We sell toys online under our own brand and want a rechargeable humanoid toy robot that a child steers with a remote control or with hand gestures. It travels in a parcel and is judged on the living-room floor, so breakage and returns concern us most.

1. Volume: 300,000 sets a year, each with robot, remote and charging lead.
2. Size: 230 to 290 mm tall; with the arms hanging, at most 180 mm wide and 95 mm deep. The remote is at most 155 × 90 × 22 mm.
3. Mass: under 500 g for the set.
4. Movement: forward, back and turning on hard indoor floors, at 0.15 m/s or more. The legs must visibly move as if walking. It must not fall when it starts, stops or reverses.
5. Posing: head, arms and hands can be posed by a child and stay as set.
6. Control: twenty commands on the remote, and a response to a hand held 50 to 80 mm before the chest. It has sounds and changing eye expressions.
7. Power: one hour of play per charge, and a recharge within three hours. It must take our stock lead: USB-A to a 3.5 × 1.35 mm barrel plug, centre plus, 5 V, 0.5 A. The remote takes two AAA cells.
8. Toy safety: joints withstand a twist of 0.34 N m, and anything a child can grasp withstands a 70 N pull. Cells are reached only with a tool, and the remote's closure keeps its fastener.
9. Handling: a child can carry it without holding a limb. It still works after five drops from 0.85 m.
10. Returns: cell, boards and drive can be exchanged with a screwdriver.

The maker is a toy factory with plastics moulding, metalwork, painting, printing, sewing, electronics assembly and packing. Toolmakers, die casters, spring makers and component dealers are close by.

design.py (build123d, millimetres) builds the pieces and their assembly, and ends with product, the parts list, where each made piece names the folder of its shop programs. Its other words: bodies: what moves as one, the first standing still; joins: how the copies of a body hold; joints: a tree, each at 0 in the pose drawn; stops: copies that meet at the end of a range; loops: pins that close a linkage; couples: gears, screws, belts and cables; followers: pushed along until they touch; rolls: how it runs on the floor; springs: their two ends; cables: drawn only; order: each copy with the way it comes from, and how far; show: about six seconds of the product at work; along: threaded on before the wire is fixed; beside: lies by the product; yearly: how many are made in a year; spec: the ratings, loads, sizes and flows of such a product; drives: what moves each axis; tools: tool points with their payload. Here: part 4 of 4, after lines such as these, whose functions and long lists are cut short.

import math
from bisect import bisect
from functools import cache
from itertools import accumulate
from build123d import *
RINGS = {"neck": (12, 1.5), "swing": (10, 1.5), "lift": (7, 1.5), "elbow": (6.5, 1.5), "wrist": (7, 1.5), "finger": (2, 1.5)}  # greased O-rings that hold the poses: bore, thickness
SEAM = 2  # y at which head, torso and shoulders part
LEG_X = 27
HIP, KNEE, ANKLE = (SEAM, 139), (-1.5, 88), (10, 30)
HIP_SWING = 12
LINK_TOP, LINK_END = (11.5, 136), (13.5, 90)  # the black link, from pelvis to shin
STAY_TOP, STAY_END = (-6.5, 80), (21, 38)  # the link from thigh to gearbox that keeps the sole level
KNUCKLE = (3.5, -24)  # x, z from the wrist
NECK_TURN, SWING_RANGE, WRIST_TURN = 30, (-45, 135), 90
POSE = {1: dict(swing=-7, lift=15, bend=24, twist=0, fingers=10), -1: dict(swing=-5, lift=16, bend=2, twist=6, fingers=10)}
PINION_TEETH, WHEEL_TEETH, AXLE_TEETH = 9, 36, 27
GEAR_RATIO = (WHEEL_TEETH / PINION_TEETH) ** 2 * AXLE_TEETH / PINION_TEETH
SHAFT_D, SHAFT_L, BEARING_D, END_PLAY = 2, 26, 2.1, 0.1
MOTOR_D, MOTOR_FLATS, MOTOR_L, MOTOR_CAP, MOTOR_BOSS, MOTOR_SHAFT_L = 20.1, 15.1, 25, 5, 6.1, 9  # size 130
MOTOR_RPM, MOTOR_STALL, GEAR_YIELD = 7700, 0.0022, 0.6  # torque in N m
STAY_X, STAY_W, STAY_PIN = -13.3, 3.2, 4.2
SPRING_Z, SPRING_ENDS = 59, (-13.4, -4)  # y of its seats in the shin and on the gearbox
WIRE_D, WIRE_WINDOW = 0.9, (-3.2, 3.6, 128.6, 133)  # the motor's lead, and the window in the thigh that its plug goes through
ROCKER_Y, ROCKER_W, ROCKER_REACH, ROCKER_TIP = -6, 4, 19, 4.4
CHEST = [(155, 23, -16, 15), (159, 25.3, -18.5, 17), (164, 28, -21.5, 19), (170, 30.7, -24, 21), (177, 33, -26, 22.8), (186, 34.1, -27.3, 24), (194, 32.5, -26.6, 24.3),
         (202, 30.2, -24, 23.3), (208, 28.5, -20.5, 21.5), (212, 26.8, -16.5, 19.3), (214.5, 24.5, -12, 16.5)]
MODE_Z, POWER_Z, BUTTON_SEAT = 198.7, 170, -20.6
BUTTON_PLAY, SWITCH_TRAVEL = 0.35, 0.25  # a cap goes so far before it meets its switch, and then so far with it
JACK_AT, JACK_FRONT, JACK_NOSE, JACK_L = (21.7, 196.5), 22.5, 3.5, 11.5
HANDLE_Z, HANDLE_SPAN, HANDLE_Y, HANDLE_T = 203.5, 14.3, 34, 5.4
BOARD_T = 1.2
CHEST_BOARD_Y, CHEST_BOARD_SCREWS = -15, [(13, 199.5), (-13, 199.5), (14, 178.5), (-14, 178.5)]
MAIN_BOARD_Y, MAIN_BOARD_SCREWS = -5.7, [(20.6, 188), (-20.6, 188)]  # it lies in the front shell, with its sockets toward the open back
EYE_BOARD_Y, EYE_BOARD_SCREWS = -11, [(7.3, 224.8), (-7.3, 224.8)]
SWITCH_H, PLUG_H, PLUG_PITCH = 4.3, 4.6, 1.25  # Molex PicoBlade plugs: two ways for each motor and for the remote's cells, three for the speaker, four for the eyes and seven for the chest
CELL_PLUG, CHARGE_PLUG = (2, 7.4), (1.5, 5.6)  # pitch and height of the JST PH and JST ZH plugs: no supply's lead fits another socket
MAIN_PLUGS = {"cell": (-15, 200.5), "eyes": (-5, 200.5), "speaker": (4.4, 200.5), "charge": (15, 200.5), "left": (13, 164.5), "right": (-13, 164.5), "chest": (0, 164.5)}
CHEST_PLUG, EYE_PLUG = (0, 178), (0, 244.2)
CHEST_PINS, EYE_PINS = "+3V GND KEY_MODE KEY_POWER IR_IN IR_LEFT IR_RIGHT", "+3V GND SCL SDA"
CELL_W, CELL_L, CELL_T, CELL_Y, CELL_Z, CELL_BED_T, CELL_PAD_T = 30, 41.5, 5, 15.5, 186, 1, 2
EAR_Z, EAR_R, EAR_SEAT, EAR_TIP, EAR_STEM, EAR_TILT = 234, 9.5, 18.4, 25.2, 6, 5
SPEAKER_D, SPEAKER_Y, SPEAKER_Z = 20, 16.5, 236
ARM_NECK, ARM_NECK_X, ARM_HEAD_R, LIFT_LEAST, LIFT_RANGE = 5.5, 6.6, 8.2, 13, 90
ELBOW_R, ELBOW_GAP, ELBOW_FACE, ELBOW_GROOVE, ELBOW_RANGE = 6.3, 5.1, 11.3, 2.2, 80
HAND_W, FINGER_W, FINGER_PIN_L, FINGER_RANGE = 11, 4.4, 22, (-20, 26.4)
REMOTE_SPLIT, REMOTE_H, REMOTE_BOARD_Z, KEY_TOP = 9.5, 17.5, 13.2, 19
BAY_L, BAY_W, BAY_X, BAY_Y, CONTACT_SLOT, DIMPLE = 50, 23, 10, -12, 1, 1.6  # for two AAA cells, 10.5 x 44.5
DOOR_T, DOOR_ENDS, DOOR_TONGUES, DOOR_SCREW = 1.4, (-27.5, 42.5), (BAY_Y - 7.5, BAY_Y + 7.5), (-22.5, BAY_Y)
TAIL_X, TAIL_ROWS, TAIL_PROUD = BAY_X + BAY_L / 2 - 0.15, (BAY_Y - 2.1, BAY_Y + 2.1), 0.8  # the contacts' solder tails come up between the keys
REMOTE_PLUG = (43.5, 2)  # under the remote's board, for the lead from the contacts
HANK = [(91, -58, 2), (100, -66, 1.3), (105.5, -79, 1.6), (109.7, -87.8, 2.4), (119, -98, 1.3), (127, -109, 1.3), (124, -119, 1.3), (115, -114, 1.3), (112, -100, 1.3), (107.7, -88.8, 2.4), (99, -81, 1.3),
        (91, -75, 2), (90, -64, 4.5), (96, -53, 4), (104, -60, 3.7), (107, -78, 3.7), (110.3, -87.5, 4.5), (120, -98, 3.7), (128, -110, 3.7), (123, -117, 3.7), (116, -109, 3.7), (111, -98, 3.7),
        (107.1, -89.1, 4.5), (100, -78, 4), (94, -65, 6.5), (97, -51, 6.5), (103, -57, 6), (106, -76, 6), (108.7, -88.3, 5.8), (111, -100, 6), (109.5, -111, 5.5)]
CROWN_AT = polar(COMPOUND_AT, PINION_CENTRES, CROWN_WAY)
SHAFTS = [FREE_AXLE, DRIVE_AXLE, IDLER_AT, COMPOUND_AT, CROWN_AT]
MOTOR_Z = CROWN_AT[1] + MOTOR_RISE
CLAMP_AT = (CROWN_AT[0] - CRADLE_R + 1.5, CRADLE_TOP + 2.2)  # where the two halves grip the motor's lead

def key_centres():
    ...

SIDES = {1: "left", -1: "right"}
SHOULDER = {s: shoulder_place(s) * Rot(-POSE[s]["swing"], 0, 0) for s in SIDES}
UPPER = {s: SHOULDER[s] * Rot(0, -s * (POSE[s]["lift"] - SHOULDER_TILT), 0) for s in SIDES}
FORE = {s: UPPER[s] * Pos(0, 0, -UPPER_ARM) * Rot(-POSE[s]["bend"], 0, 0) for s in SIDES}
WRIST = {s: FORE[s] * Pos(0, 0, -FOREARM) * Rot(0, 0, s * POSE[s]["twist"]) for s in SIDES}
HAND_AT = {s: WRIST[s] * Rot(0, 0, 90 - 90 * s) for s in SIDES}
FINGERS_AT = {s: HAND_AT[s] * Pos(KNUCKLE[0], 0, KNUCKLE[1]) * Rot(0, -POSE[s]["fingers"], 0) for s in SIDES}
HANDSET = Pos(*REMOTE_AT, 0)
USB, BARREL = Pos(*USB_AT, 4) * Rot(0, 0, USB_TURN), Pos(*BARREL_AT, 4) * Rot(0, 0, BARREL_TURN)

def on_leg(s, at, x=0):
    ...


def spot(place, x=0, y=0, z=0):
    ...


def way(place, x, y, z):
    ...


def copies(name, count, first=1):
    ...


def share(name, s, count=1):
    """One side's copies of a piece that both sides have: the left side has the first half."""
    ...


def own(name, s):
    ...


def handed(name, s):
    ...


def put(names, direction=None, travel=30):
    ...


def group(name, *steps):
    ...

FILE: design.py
def hinge(name, on, moves, at, axis, **more):
    return {"name": name, "type": "hinge", "on": on, "moves": moves, "at": at, "axis": axis, **more}


def wire(d, colour, *points):
    """A cable through points (body, x, y, z)."""
    spots = [Vector(*p[1:]) for p in points]
    ways = [((p - before).normalized() if before != p else Vector()) + ((after - p).normalized() if after != p else Vector()) for before, p, after in zip(spots[:1] + spots, spots, spots[1:] + spots[-1:])]
    return {"d": d, "finish": f"{colour} plastic", "through": [[p[0], [round(v, 2) for v in at], [round(v, 3) for v in w.normalized()]] for p, at, w in zip(points, spots, ways)]}


def on(body, *points):
    return [(body, *p) for p in points]


def pins(count):
    """Where pin 1, 2, ... of a socket stand, in pitches from its middle toward +x."""
    return [(count - 1) / 2 - k for k in range(count)]


def plug(name, pin, pitch=PLUG_PITCH, height=PLUG_H):
    """The way out of a plug on the main board."""
    x, z = MAIN_PLUGS[name][0] + pin * pitch, MAIN_PLUGS[name][1]
    return on("torso", (x, MAIN_BOARD_Y + BOARD_T, z), (x, MAIN_BOARD_Y + BOARD_T + height, z))


X, Y, Z, MINUS_X, MINUS_Y, MINUS_Z = [1, 0, 0], [0, 1, 0], [0, 0, 1], [-1, 0, 0], [0, -1, 0], [0, 0, -1]
WHITE, BLUE, BLACK, SMOKED, SILVER = "#f2f2f6 plastic", "#1c4fd0 plastic", "#202024 plastic", "#101014 plastic", "#b9bdc6 paint"
ACETAL = "acetal (POM)"
MOULDED = {
    ("ABS", WHITE): ["Torso front", "Torso rear", "Handle", "Head front", "Head rear", "Hand left", "Hand right", "Fingers",
                     *(f"{limb} {half} {side}" for limb in ("Upper arm", "Forearm", "Thigh", "Shin", "Foot") for half in ("outer", "inner") for side in SIDES.values())],
    ("ABS", BLUE): ["Crest front", "Crest rear", "Ear", "Mode button", "Power button", "Finger pad",
                    *(f"{name} {side}" for name in ("Trim front", "Trim rear", "Shoulder front", "Shoulder rear", "Palm", "Thigh panel") for side in SIDES.values())],
    ("ABS", "#1678f0 plastic"): ["Remote panel"],
    ("ABS", BLACK): ["Baffle", "Cell cover", "Wheel", "Remote top", "Remote back", "Battery door"],
    ("ABS", SILVER): ["Chest plate", "Pelvis plate"],
    ("PC", SMOKED): ["Visor", "Sensor window"],
    (ACETAL, BLACK): ["Shoulder pivot", "Leg link", "Ankle link", "Free wheel"],
    (ACETAL, WHITE): ["Hip carrier", "Rocker", "Gearbox case", "Gearbox cover", "Motor pinion", "Crown gear", "Compound gear", "Idler gear", "Axle gear"],
    ("TPE", "black rubber"): ["Tyre"],
    ("silicone", "#ececf2 rubber"): ["Keymat"],
}
MOTOR = f"brushed DC toy motor, can size 130, {MOTOR_SHAFT_L} mm knurled shaft: 3.7 V, {MOTOR_RPM} rpm, 0.6 A and {MOTOR_STALL * 1000:.1f} mNm at stall"
WHEEL_PEAK, WHEEL_SPEED = round(MOTOR_STALL * GEAR_RATIO * GEAR_YIELD, 3), round(6 * MOTOR_RPM / GEAR_RATIO)
SWITCH = "tactile switch 6 x 6 x 4.3, surface mount, 1.6 N"
LEAD = "USB charging lead, USB-A plug to angled barrel plug 3.5 x 1.35, 5 V 0.5 A"
CONTACT = {"material": "spring steel", "finish": "nickel", "flexible": True}

pieces = {name: {"folder": name.lower().replace(" ", "_"), "material": material, "finish": finish} for (material, finish), names in MOULDED.items() for name in names}
pieces |= {name: {"folder": name.lower().replace(" ", "_"), "material": "FR4", "finish": "green"} for name in ("Main board", "Chest board", "Eye board", "Remote board")}
pieces |= {f"{name} screw": {"bought": "TAPPING 2.3x8"} for name in ("Torso", "Handle", "Head", "Shoulder", "Elbow", "Forearm", "Thigh", "Shin", "Foot", "Remote")}
pieces |= {f"{name} screw": {"bought": "TAPPING 2.3x6"} for name in ("Main board", "Chest board", "Eye board", "Cell cover", "Upper arm", "Gearbox")}
for name, kind, finish, grams, start, length in (("Panel", "countersunk", "black steel", 0.2, 1.2, 7), *((name, "washer-head", "zinc steel", 0.5, 0, 8) for name in ("Hip", "Socket"))):
    thread = {"male": True, "d": 2.3, "pitch": -0.8, "from": [0, 0, -start], "to": [0, 0, -length]}
    pieces[f"{name} screw"] = {"bought": f"{kind} tapping screw 2.3 x {length}", "material": "steel", "finish": finish, "grams": grams, "threads": [thread]}
pieces |= {
    "Shaft": {"folder": "shaft", "material": "cold-heading steel C10C", "finish": "nickel"},
    "Leg spring": {"folder": "leg_spring", "material": "stainless steel 304", "finish": "steel"},
    "Door screw": {"bought": "captive pan-head screw M2 x 8 with a waisted shank", "material": "steel", "finish": "nickel", "grams": 0.2,
                   "threads": [{"male": True, "d": 2, "pitch": 0.4, "from": [0, 0, -5], "to": [0, 0, -8]}]},
    "Door washer": {"bought": "retaining washer for a captive screw M2, 4 x 0.5", "material": "PA6", "finish": WHITE, "flexible": True, "grams": 0.01},
    "Door nut": {"bought": "ISO4032 M2"},
    "Receiver": {"bought": "infrared receiver TSOP38238, 38 kHz, 2.5 to 5.5 V, leads bent", "material": "epoxy", "finish": BLACK, "grams": 0.3},
    "Twist tie": {"bought": "plastic-coated wire twist tie", "material": "PVC", "finish": BLACK, "flexible": True, "grams": 0.1},
    "Finger pin": {"bought": f"dowel pin {SHAFT_D} x {FINGER_PIN_L}, knurled at one end", "material": "steel", "finish": "nickel", "grams": 0.5},
    **{f"{name.capitalize()} ring": {"bought": f"ORING {inside}x{thickness}"} for name, (inside, thickness) in RINGS.items()},
    "Motor": {"bought": MOTOR, "material": "steel", "finish": "zinc steel", "grams": 16.6},
    "Motor shaft": {"bought": MOTOR, "material": "steel", "finish": "steel", "grams": 0.3},
    "Motor capacitor": {"bought": "ceramic disc capacitor 100 nF 50 V", "material": "ceramic", "finish": "#c8782c plastic", "grams": 0.1},

    "Cell": {"bought": "lithium polymer pouch cell 503040, 3.7 V, 600 mAh, with a protection board that has its own thermistor, two 100 mm leads and a PH plug", "material": "aluminium", "finish": "aluminium", "grams": 12.8},
    "Cell bed": {"bought": "self-adhesive foam pad 24 x 32 x 1", "material": "foam", "finish": "white foam", "grams": 0.1},
    "Cell pad": {"bought": "self-adhesive foam pad 28 x 38 x 2", "material": "foam", "finish": "black foam", "grams": 0.1},
    "Key pill": {"bought": "conductive carbon rubber pill 4 x 0.5", "material": "silicone", "finish": "black rubber", "grams": 0.01},
    "Speaker": {"bought": "mylar loudspeaker, 20 mm, 8 ohm, 0.5 W", "material": "steel", "finish": "zinc steel", "grams": 2.5},
    "Charging socket": {"bought": "DC barrel socket 3.5 x 1.35, 5 V 0.5 A", "material": "PBT", "finish": BLACK, "grams": 0.6},
    "Switch": {"bought": SWITCH, "material": "PA6", "finish": BLACK, "grams": 0.2},
    "Switch plunger": {"bought": SWITCH, "material": "PA6", "finish": BLACK, "grams": 0.03},
    "Remote emitter": {"bought": "infrared LED 5 mm, 940 nm, leads bent", "material": "epoxy", "finish": "clear", "grams": 0.3},
    "AAA cell": {"bought": "CELL AAA"},
    "Plus contact": {"bought": "AAA battery contact, barbed plus plate with solder tail", **CONTACT, "grams": 0.3},
    "Minus contact": {"bought": "AAA battery contact, barbed plate with minus leaf spring and solder tail", **CONTACT, "grams": 0.4},
    "Bridge contact": {"bought": "AAA battery contact, double, barbed plate with dimple and leaf spring", **CONTACT, "grams": 0.7},
    "USB grip": {"bought": "USB-A plug of the " + LEAD, "material": "PVC", "finish": BLACK, "grams": 4},
    "USB shell": {"bought": "USB-A plug of the " + LEAD, "material": "steel", "finish": "nickel", "grams": 1.5},
    "Barrel grip": {"bought": "barrel plug of the " + LEAD, "material": "PVC", "finish": BLACK, "grams": 1.3},
    "Barrel": {"bought": "barrel plug of the " + LEAD, "material": "brass", "finish": "nickel", "grams": 0.6},
}

PILLS = copies("Key pill", len(key_centres()))
BUTTONS = {"mode": ("Mode button-1", 1, MODE_Z), "power": ("Power button-1", 2, POWER_Z)}

bodies = {
    "torso": ["Torso front-1", "Torso rear-1", "Hip carrier-1"],
    "head": ["Head front-1", "Head rear-1", "Visor-1", "Crest front-1", "Crest rear-1", "Eye board-1", "Speaker-1", "Neck ring-1", *copies("Ear", 2), *copies("Eye board screw", 2), *copies("Head screw", 2)],
    "rocker": ["Rocker-1"],
    **{f"{name} button": [cap] for name, (cap, _, _) in BUTTONS.items()},
    **{f"{name} switch": [f"Switch plunger-{k}"] for name, (_, k, _) in BUTTONS.items()},
}
joins = [[f"{name}-1", f"{shell}-1", "glue"] for shell, names in {
    "Torso front": ("Chest plate", "Pelvis plate", "Trim front left", "Trim front right"),
    "Torso rear": ("Trim rear left", "Trim rear right", "Cell bed"),
    "Cell cover": ("Cell pad",), "Head front": ("Visor", "Crest front"), "Head rear": ("Crest rear", "Speaker"), "Remote top": ("Remote panel",)}.items() for name in names]
joins += [[name, "Head front-1", "glue"] for name in copies("Ear", 2)] + [[name, "Chest board-1", "solder"] for name in (*copies("Switch", 2), "Receiver-1")]
joins += [["Remote emitter-1", "Remote board-1", "solder"], ["Door nut-1", "Remote back-1", "press"], ["Door washer-1", "Door screw-1", "snap"]]
joins += [[name, "Keymat-1", "glue"] for name in PILLS]  # the pills are vulcanised on as the mat is pressed
joints = [
    hinge("neck", "torso", "head", [0, SEAM, CHEST[-1][0]], Z, range=[-NECK_TURN, NECK_TURN], holds_by=["Neck ring-1", "Torso rear-1"]),
    hinge("rocker", "torso", "rocker", [0, ROCKER_Y, HIP[1]], Y),
    *({"name": f"{name} {part}", "type": "slide", "on": "torso", "moves": f"{name} {part}", "at": [0, BUTTON_SEAT, z], "axis": Y, "range": [0, travel]}
      for name, (_, _, z) in BUTTONS.items() for part, travel in (("button", BUTTON_PLAY + SWITCH_TRAVEL), ("switch", SWITCH_TRAVEL))),
]
stops = [{"joint": "neck", "at": end, "between": ["Head rear-1", "Torso rear-1"]} for end in (-NECK_TURN, NECK_TURN)]
for name, (cap, k, _) in BUTTONS.items():
    stops += [{"joint": f"{name} button", "at": 0, "between": [cap, "Torso front-1"]}, {"joint": f"{name} button", "at": BUTTON_PLAY + SWITCH_TRAVEL, "between": [cap, f"Switch plunger-{k}"]}]
followers = [{"joint": f"{name} switch", "between": [f"Switch plunger-{k}", cap], "toward": -1} for name, (cap, k, _) in BUTTONS.items()]
loops, couples, drives, wheels, tools, springs, cables, order = [], [], [], [], [], [], [], []


def add_arm(s):
    side, pose = SIDES[s], POSE[s]
    front, rear, pivot = handed("Shoulder front", s), handed("Shoulder rear", s), own("Shoulder pivot", s)
    swing_ring, lift_ring, elbow_ring, wrist_ring, finger_ring = (own(f"{name} ring", s) for name in ("Swing", "Lift", "Elbow", "Wrist", "Finger"))
    upper, fore = ([handed(f"{limb} {half}", s) for half in ("outer", "inner")] for limb in ("Upper arm", "Forearm"))
    hand, palm, pin, fingers, pad = handed("Hand", s), handed("Palm", s), own("Finger pin", s), own("Fingers", s), own("Finger pad", s)
    bodies.update({f"{side} shoulder": [front, rear, pivot, swing_ring, lift_ring, own("Shoulder screw", s)], f"{side} upper arm": [*upper, own("Elbow screw", s), own("Upper arm screw", s)],
                   f"{side} forearm": [*fore, elbow_ring, own("Forearm screw", s)], f"{side} hand": [hand, palm, pin, wrist_ring], f"{side} fingers": [fingers, pad, finger_ring]})
    joins.extend([[palm, hand, "glue"], [pad, fingers, "glue"], [pin, hand, "press"]])
    chain = [  # joint, its body, place and axis, range, pose, the pair that holds it, and the pairs that stop it
        ("swing", "shoulder", SHOULDER[s], MINUS_X, SWING_RANGE, pose["swing"], [swing_ring, "Torso rear-1"], [[pivot, "Torso rear-1"]] * 2),
        ("lift", "upper arm", UPPER[s], [0, -s, 0], (LIFT_LEAST, LIFT_LEAST + LIFT_RANGE), pose["lift"], [lift_ring, upper[0]], [[upper[1], rear], [upper[0], rear]]),
        ("elbow", "forearm", FORE[s], MINUS_X, (0, ELBOW_RANGE), pose["bend"], [elbow_ring, upper[0]], [[fore[0], upper[0]]] * 2),
        ("wrist", "hand", WRIST[s], [0, 0, s], (-WRIST_TURN, WRIST_TURN), pose["twist"], [wrist_ring, fore[1]], [[hand, fore[1]]] * 2),
        ("fingers", "fingers", FINGERS_AT[s], MINUS_Y, FINGER_RANGE, pose["fingers"], [finger_ring, hand], [[pad, palm], [fingers, hand]]),
    ]
    parent = "torso"
    for name, body, place, axis, ends, posed, holder, stoppers in chain:
        ends = [round(end - posed, 1) for end in ends]
        joints.append(hinge(f"{side} {name}", parent, f"{side} {body}", spot(place), way(place, *axis), range=ends, holds_by=holder))
        stops.extend({"joint": f"{side} {name}", "at": end, "between": pair} for end, pair in zip(ends, stoppers))
        parent = f"{side} {body}"
    tools.append({"on": hand, "at": spot(HAND_AT[s], -4, 0, KNUCKLE[1]), "payload_kg": 0.01})
    inside, behind = way(UPPER[s], -s, 0, 0), way(SHOULDER[s], *Y)
    # The rings of wrist, shoulder and neck are stretched over their flanges as they go on
    order.extend([
        group(f"{side} fingers", put(fingers), put(pad, way(FINGERS_AT[s], *Z), 20), put(finger_ring, way(FINGERS_AT[s], *Y), 10)),
        group(f"{side} hand", put(hand), put(palm, way(HAND_AT[s], *MINUS_X)), put(f"@{side} fingers", way(HAND_AT[s], *MINUS_Z)), put(pin, way(WRIST[s], *Y)), put(wrist_ring, way(HAND_AT[s], *Z), 10)),
        group(f"{side} forearm", put(fore[0]), put(elbow_ring, inside), put(f"@{side} hand", inside, 40), put(fore[1], inside), put(own("Forearm screw", s), inside)),
        group(f"{side} limb", put(upper[0]), put(f"@{side} forearm", inside, 40), put(upper[1], inside), put([own("Elbow screw", s), own("Upper arm screw", s)], inside)),
        group(f"{side} pivot", put(pivot), put(swing_ring, way(SHOULDER[s], -s, 0, 0), 10)),
        group(f"{side} arm", put(front), put(lift_ring, behind), put(f"@{side} limb", behind, 40), put(f"@{side} pivot", behind), put(rear, behind), put(own("Shoulder screw", s), behind)),
    ])


def add_leg(s):
    side, outside, inside = SIDES[s], [s, 0, 0], [-s, 0, 0]
    at = lambda centre, x=0: spot(on_leg(s, centre, x))
    thigh, shin, foot = ([handed(f"{limb} {half}", s) for half in ("outer", "inner")] for limb in ("Thigh", "Shin", "Foot"))
    case, cover, motor, rotor, capacitor, pinion = (own(name, s) for name in ("Gearbox case", "Gearbox cover", "Motor", "Motor shaft", "Motor capacitor", "Motor pinion"))
    axle_gear, idler, compound, crown = (own(f"{name} gear", s) for name in ("Axle", "Idler", "Compound", "Crown"))
    panel, (link, stay, spring, free_wheel, wheel, tyre) = handed("Thigh panel", s), (own(name, s) for name in ("Leg link", "Ankle link", "Leg spring", "Free wheel", "Wheel", "Tyre"))
    bodies.update({f"{side} thigh": [*thigh, panel, own("Panel screw", s), *share("Thigh screw", s, 2)], f"{side} shin": [*shin, *share("Shin screw", s, 2)], f"{side} link": [link], f"{side} ankle link": [stay],
                   f"{side} foot": [*foot, *share("Foot screw", s, 2), case, cover, *share("Gearbox screw", s, 3), motor, capacitor, spring], f"{side} rotor": [rotor, pinion]})
    joins.extend([[capacitor, motor, "solder"], [pinion, rotor, "press"], [tyre, wheel, "press"]])  # the tyre is stretched over its rim's bead
    springs.append({"copy": spring, "from": [f"{side} shin", at((SPRING_ENDS[0], SPRING_Z))], "to": [f"{side} foot", at((SPRING_ENDS[1], SPRING_Z))]})
    joints.extend([
        hinge(f"{side} hip", "torso", f"{side} thigh", at(HIP), X, range=[-HIP_SWING, HIP_SWING], holds_by="load"),  # the feet swing the legs as they roll in turn, and their gears' drag holds them
        hinge(f"{side} knee", f"{side} thigh", f"{side} shin", at(KNEE), X),
        hinge(f"{side} ankle", f"{side} shin", f"{side} foot", at(ANKLE), X),
        hinge(f"{side} link", "torso", f"{side} link", at(LINK_TOP), X),
        hinge(f"{side} ankle link", f"{side} thigh", f"{side} ankle link", at(STAY_TOP, s * STAY_X), X),
        hinge(f"{side} rotor", f"{side} foot", f"{side} rotor", at((CROWN_AT[0], MOTOR_Z)), Z),
    ])
    stops.extend({"joint": f"{side} hip", "at": end, "between": [thigh[1], "Hip carrier-1"]} for end in (-HIP_SWING, HIP_SWING))
    # The rocker's round tip slides both ways in a square eye in the thigh's flank
    loops.extend([{"between": [f"{side} link", f"{side} shin"], "at": at(LINK_END), "axis": X}, {"between": [f"{side} ankle link", f"{side} foot"], "at": at(STAY_END, s * STAY_X), "axis": X},
                  {"between": [f"{side} thigh", "rocker"], "type": "slot", "at": [s * ROCKER_REACH, ROCKER_Y, HIP[1]], "axis": X, "along": [s * (HIP[0] - ROCKER_Y), ROCKER_REACH, 0]}])
    axles = {"free wheel": [free_wheel], "wheel": [axle_gear, wheel], "idler": [idler], "compound": [compound], "crown": [crown]}
    for (name, pressed), shaft, centre in zip(axles.items(), share("Shaft", s, 5), SHAFTS):
        carried = pressed + [tyre] * (wheel in pressed)
        bodies[f"{side} {name}"] = [shaft, *carried]
        joins.extend([piece, shaft, "press"] for piece in pressed)
        joints.append(hinge(f"{side} {name}", f"{side} foot", f"{side} {name}", at(centre), X))
        order.append(group(f"{side} {name}", put(shaft), *(put(piece, X) for piece in carried)))
    wheels.extend([[f"{side} free wheel", free_wheel], [f"{side} wheel", tyre]])
    train = [("wheel", axle_gear, 1), ("idler", idler, -AXLE_TEETH / WHEEL_TEETH), ("compound", compound, -WHEEL_TEETH / PINION_TEETH), ("crown", crown, -WHEEL_TEETH / PINION_TEETH), ("rotor", pinion, WHEEL_TEETH / PINION_TEETH)]
    couples.extend({"follows": f"{side} {b}", "drive": f"{side} {a}", "ratio": ratio, "between": [second, first]} for (a, first, _), (b, second, ratio) in zip(train, train[1:]))
    drives.append({"joint": f"{side} wheel", "by": [motor, rotor], "rated": round(WHEEL_PEAK / 3, 3), "peak": WHEEL_PEAK, "speed": WHEEL_SPEED})
    order.extend([
        group(f"{side} motor", put([motor, rotor]), put(capacitor, Z, 10), put(pinion, MINUS_Z, 15)),
        group(f"{side} drive", put(case), *(put(f"@{side} {name}", X, 40) for name in ("idler", "wheel", "compound", "crown", "free wheel", "motor")), put(cover, X), put(share("Gearbox screw", s, 3), X), put(spring, MINUS_Y, 10)),
        # The motor's lead is laid in the open shin and thigh, and its plug is put through the window of the inner thigh as that goes on
        group(f"{side} leg", put(shin[0]), put(thigh[0], inside), put(link, inside), put(f"@{side} drive", inside, 50), put(thigh[1], inside), put(share("Thigh screw", s, 2), outside),
              put(stay, inside), put(shin[1], inside, 45), put(share("Shin screw", s, 2), inside), put(foot[0], outside, 45), put(foot[1], inside, 45), put(share("Foot screw", s, 2), inside)),
    ])
    (x, z), (clamp_y, clamp_z), window = MAIN_PLUGS[side], CLAMP_AT, sum(WIRE_WINDOW[:2]) / 2
    for k, colour in zip(pins(2), ("red", "black")):  # a slack loop lies between the thigh and the grip on the gearbox
        leg_x, end = s * LEG_X + k * (WIRE_D - 0.1), CROWN_AT[0] - k * 13.2
        over = on(f"{side} foot", (s * LEG_X, end - 3.5, clamp_z + 2.6)) if k < 0 else []
        cables.append(wire(WIRE_D, colour, *plug(side, k), *on("torso", (x + k * 1.2, 3.6, z - 4), (s * 11 + k * 1.2, 2, 150), (s * 9, window + 2 + k * 1.2, 140), (s * 10.3, window + 1 + k * 1.2, 132.5), (s * 14.5, window + k * 1.2, 130.8)),
                           *on(f"{side} thigh", (s * 19.5, window + k * 1.2, 130.8), (s * 23, 1.5 + k * 1.2, 127), (s * 23, 2 + k * 1.2, 114), (s * 25.5 + k * 1.2, -7, 99), (s * LEG_X + k * 1.2, -9, 88), (s * LEG_X + k * 1.2, -7.5, 77.5)),
                           *on(f"{side} foot", (s * LEG_X + k * 1.2, -10.5, 73), (s * LEG_X + k * 1.2, -8.3, 69.8), (leg_x, clamp_y - 2, clamp_z), (leg_x, clamp_y + 1.5, clamp_z)), *over,
                           *on(f"{side} foot", (s * LEG_X, end, MOTOR_Z + MOTOR_L + 3))))


for hand_side in SIDES:
    add_arm(hand_side)
    add_leg(hand_side)

order += [
    group("legs", put("Hip carrier-1"), put("Rocker-1", MINUS_Y), put("@left leg", X, 40), put("@right leg", MINUS_X, 40),
          *(put(name, [s, 0, 0]) for s in SIDES for name in (own("Hip screw", s), handed("Thigh panel", s), own("Panel screw", s)))),
    group("back of head", put("Head rear-1"), put("Speaker-1", MINUS_Y), put("Crest rear-1", Y)),
    group("head", put("Head front-1"), put("Visor-1", Y), put("Crest front-1", MINUS_Y), put("Eye board-1", Y), put(copies("Eye board screw", 2), Y), put(copies("Ear", 2), Y),
          put("@back of head", Y), put(copies("Head screw", 2), Y), put("Neck ring-1", MINUS_Z, 10)),
    group("chest board", put("Chest board-1"), put("Receiver-1", MINUS_Y, 10), *(put([f"Switch-{k}", f"Switch plunger-{k}"], MINUS_Y, 10) for k in (1, 2))),
    group("cell cover", put("Cell cover-1"), put("Cell pad-1", Y)),
    group("back", put("Torso rear-1"), put(["Trim rear left-1", "Trim rear right-1"], MINUS_Y), put("Handle-1", Y), put(copies("Handle screw", 2), MINUS_Y),
          *(put(f"{name}-1", MINUS_Y) for name in ("Charging socket", "Socket screw", "Cell bed", "Cell")), put("@cell cover", MINUS_Y), put(copies("Cell cover screw", 2), MINUS_Y)),
    put("Torso front-1"), put(["Chest plate-1", "Pelvis plate-1"], MINUS_Y), put(["Trim front left-1", "Trim front right-1"], Y), put(copies("Sensor window", 3), Y), put(["Mode button-1", "Power button-1"], Y),
    put("Baffle-1", Y), put("@chest board", Y), put(copies("Chest board screw", 4), Y), put("Main board-1", Y), put(copies("Main board screw", 2), Y),
    # All leads are plugged in while the back lies open beside the front; those of cell and socket are long enough for that
    put("@legs", Y, 60), put("@left arm", Y, 60), put("@right arm", Y, 60), put("@head", Y, 60), put("@back", Y, 50), put(copies("Torso screw", 3), Y),
    # The remote's lead is soldered to the contacts once they stand in the bay, and plugged in before the board is laid down
    group("remote board", put("Remote board-1"), put("Remote emitter-1", MINUS_Z, 10)),
    group("keys", put("Keymat-1"), put(PILLS, MINUS_Z, 10)),
    group("remote top", put("Remote top-1"), put("Remote panel-1", Z)),
    group("remote", put("Remote back-1"), put("Door nut-1", Z), put([f"{name} contact-1" for name in ("Plus", "Minus", "Bridge")], MINUS_Z), put("@remote board", Z), put("@keys", Z), put("@remote top", Z),
          put(copies("Remote screw", 4), MINUS_Z), put(copies("AAA cell", 2), MINUS_Z), put("Door washer-1", MINUS_Z),
          {"put": ["Battery door-1"], "turn": {"at": spot(HANDSET, DOOR_ENDS[1], BAY_Y, 0.6), "axis": MINUS_Y, "angle": 8}, "path": [[-2.5, 0, -0.35], [0, 0, -30]]},
          put("Door screw-1", MINUS_Z)),  # the screw winds itself through the washer, which then keeps it on the door
    put("@remote", MINUS_Y), put(["USB grip-1", "USB shell-1"], Z), put(["Barrel grip-1", "Barrel-1"], Z), {"put": ["Twist tie-1"], "in_place": "tied"},
]

# Supply rails and what they feed
#   VBUS  5 V 0.3 A     charging lead > socket > plug "charge" > charger MCP73832 on the main board > STORE
#   STORE 3.7 V 1.5 A   cell with its protection board > plug "cell" > 1.5 A resettable fuse > charger and main switch; switched off, it gives 3 uA
#   VBAT  3.7 V 1.5 A   main switch, a MOSFET that the power button turns on and the controller holds on > motor bridges, amplifier and the 3 V regulator
#   3V    3 V 0.2 A     regulator > controller, sound memory, and by their leads the chest board and the eye board
#   left and right motor, 0.6 A each at stall: a bridge of four 4 A MOSFETs with a shunt each, plugs "left" and "right", two wires down each leg
#       a small MOSFET drives each high switch, and holds it off while the low switch of the same pole is on
#       the controller ramps each start, stop and reversal at 0.6 m/s2, a third of what would lift a wheel, and cuts a bridge that draws over 0.4 A for a second
#   eyes, 18 LEDs in a matrix, 60 mA: their driver is on the eye board, plug "eyes", four wires; speaker: amplifier, plug "speaker"; both through the neck
#   emitters, receiver, mode and power button: the controller's pins, plug "chest", a ribbon of seven
#       the power button, a flat cell, ten idle minutes or the watchdog let go of the main switch, which cuts the drives and all else
#   remote: two AAA cells, 3 V 0.1 A, by a lead from their contacts to a plug under its board
neck, cell_low, eye_back, chest_back = CHEST[-1][0], CELL_Z - CELL_L / 2, EYE_BOARD_Y + BOARD_T, CHEST_BOARD_Y + BOARD_T
for k, colour in zip(pins(2), ("red", "black")):
    apart = k * 1.2
    cables += [  # the loops of cell and socket lie between the main board and the cell's cover
        wire(1.1, colour, *plug("cell", k, *CELL_PLUG), *on("torso", (-15 + 2 * k, 6.2, 197), (-16 + apart, 3, 190), (-15 + apart, 2.5, 176), (-10.5, 2.5 + apart, 171.5), (-6 - apart, 2.5, 176), (-4 - apart, 2.5, 186), (-0.5, 3 + apart, 190),
             (3 + apart, 4, 186), (0 + apart, 5.6, 175), (-6.5 + apart, 6, 166), (-9.5 + apart, 7.5, 160.5), (-11.5 + apart, 12, 160.5), (-11.5 + apart, CELL_Y - CELL_T / 2, cell_low))),
        wire(0.9, colour, *plug("charge", k, *CHARGE_PLUG), *on("torso", (15 + apart, 4, 197), (13 + apart, 2.5, 188), (11 + apart, 2.5, 175), (15, 2.5 + apart, 170), (22, 2.5 + apart, 170.5), (25.5, 2.5 + apart, 176), (24.5, 2.5 + apart, 185),
             (21.5 + apart, 2.6, 191), (JACK_AT[0] + k * 3, 5.5, JACK_AT[1] - 0.7), (JACK_AT[0] + k * 3.6, JACK_FRONT - JACK_L - 1.5, JACK_AT[1]))),
        wire(0.8, colour, *plug("speaker", k + 0.5), *on("torso", (4.5 + apart, 3.8, 202.5), (2.6 + apart, 2.5, neck - 5.5)),
             *on("head", (2.3 + apart, 0.8, neck + 1), (4.6 + apart, 0.2, 221), (4 + apart, 6, 227.5), (2 + 2 * apart, SPEAKER_Y - 2.5, SPEAKER_Z - 6.3))),
    ]
for k, colour in zip(pins(len(EYE_PINS.split())), ("red", "black", "yellow", "white")):
    x = k * PLUG_PITCH
    cables.append(wire(0.8, colour, *plug("eyes", k), *on("torso", (-4.5 + x, 3.8, 202.5), (-2 + 0.3 * k, 2.3 - 0.8 * k, neck - 5.5)),
                       *on("head", (-2 + 0.3 * k, 1.2 - 0.8 * k, neck + 1), (-4.2 + 0.3 * k, -1 - 0.8 * k, 221), (-2 + x, -1.5, 230), (x, -1.8, 240.5), (x, eye_back + PLUG_H, EYE_PLUG[1]), (x, eye_back, EYE_PLUG[1]))))
for k in pins(len(CHEST_PINS.split())):  # the ribbon goes round the main board's lower edge
    x = k * PLUG_PITCH
    cables.append(wire(0.9, "red" if k == 3 else "grey", *plug("chest", k), *on("torso", (x, 3.6, 161), (x, 0, 156), (x, -6.5, 157), (x, -9.5, 164), (x, -7.2, 171.5), (x, -6.7, 175.5), (x, chest_back + PLUG_H, CHEST_PLUG[1]), (x, chest_back, CHEST_PLUG[1]))))
cables.append(wire(2.2, "black", *on("torso", spot(USB, 0, -33), *HANK, spot(BARREL, 16, -6.5))))
for w, colour, row in zip((-1, 1), ("red", "black"), TAIL_ROWS):  # the remote's lead has a loop, so that the board can be lifted and unplugged
    x, y = REMOTE_PLUG[0] + w * PLUG_PITCH / 2, REMOTE_PLUG[1]
    bends = [(x, y, REMOTE_BOARD_Z), (x, y, REMOTE_BOARD_Z - PLUG_H), (REMOTE_PLUG[0] + 0.8 * w, 5, 6), (41.2, 11 + 0.8 * w, 5.5), (39 - 0.8 * w, 6, 6), (39 - 0.8 * w, -4, 6.5),
             (38.7 - 0.6 * w, row + 1, 9), (37.8, row, 12.6), (36.9, row, 14.2), (TAIL_X + 0.15, row, 14.3)]
    cables.append(wire(0.8, colour, *on("torso", *(spot(HANDSET, *p) for p in bends))))

product = {
    "name": "SMART BOT gesture-controlled toy robot",
    "yearly": 300000,
    "pieces": pieces,
    "bodies": bodies,
    "joins": joins,
    "joints": joints,
    "stops": stops,
    "followers": followers,
    "loops": loops,
    "couples": couples,
    "drives": drives,
    "tools": tools,
    "rolls": {"along": MINUS_Y, "wheels": wheels},
    "springs": springs,
    "cables": cables,
    "order": order,
    "beside": ["Remote back-1", "USB grip-1", "Barrel grip-1"],
    # Each foot rolls by its own motor, and that swings the hips; head and arms have no motors and are posed by hand
    "show": [
        {"light": True, "seconds": 0.3},
        {"move": {"roll": -30, "left hip": -11, "left swing": -25, "right swing": 30}, "seconds": 0.8},
        {"move": {"roll": -60, "left hip": 11, "left swing": 30, "right swing": -25}, "seconds": 1},
        {"move": {"roll": -90, "left hip": 0, "left swing": 0, "right swing": 0, "neck": 28}, "seconds": 0.8},
        {"move": {"neck": -28, "left swing": 95, "left elbow": 55, "left wrist": 80, "left fingers": -28, "right lift": 75, "right elbow": 65, "right wrist": -80, "right fingers": 15}, "seconds": 1.3},
        {"move": {"neck": 0, "left swing": 0, "left lift": 70, "left elbow": 0, "left wrist": 0, "left fingers": 0, "right lift": 0, "right swing": 90, "right wrist": 0, "right fingers": 0}, "seconds": 1.1},
        {"move": {"roll": 0, "left lift": 0, "right swing": 0, "right elbow": 0}, "seconds": 1.2},
    ],
    "spec": {
        "grams": 453,  # an estimate: robot 356, remote 85, lead 12
        "volts": 3.7,
        "run_hours": 1,
        # A child's twist against the stops and pull on what it can grasp, as toys are tested
        "loads": [*({"joint": joint, "newton_metres": 0.34} for joint in ("neck", "left swing", "left elbow", "left wrist", "left hip")),
                  {"on": "Handle-1", "newtons": 70, "way": Z, "at": [0, HANDLE_Y - 2, HANDLE_Z]}, {"on": "Ear-1", "newtons": 70, "way": X, "at": [EAR_TIP - 2, SEAM, EAR_Z]}],
    },
}
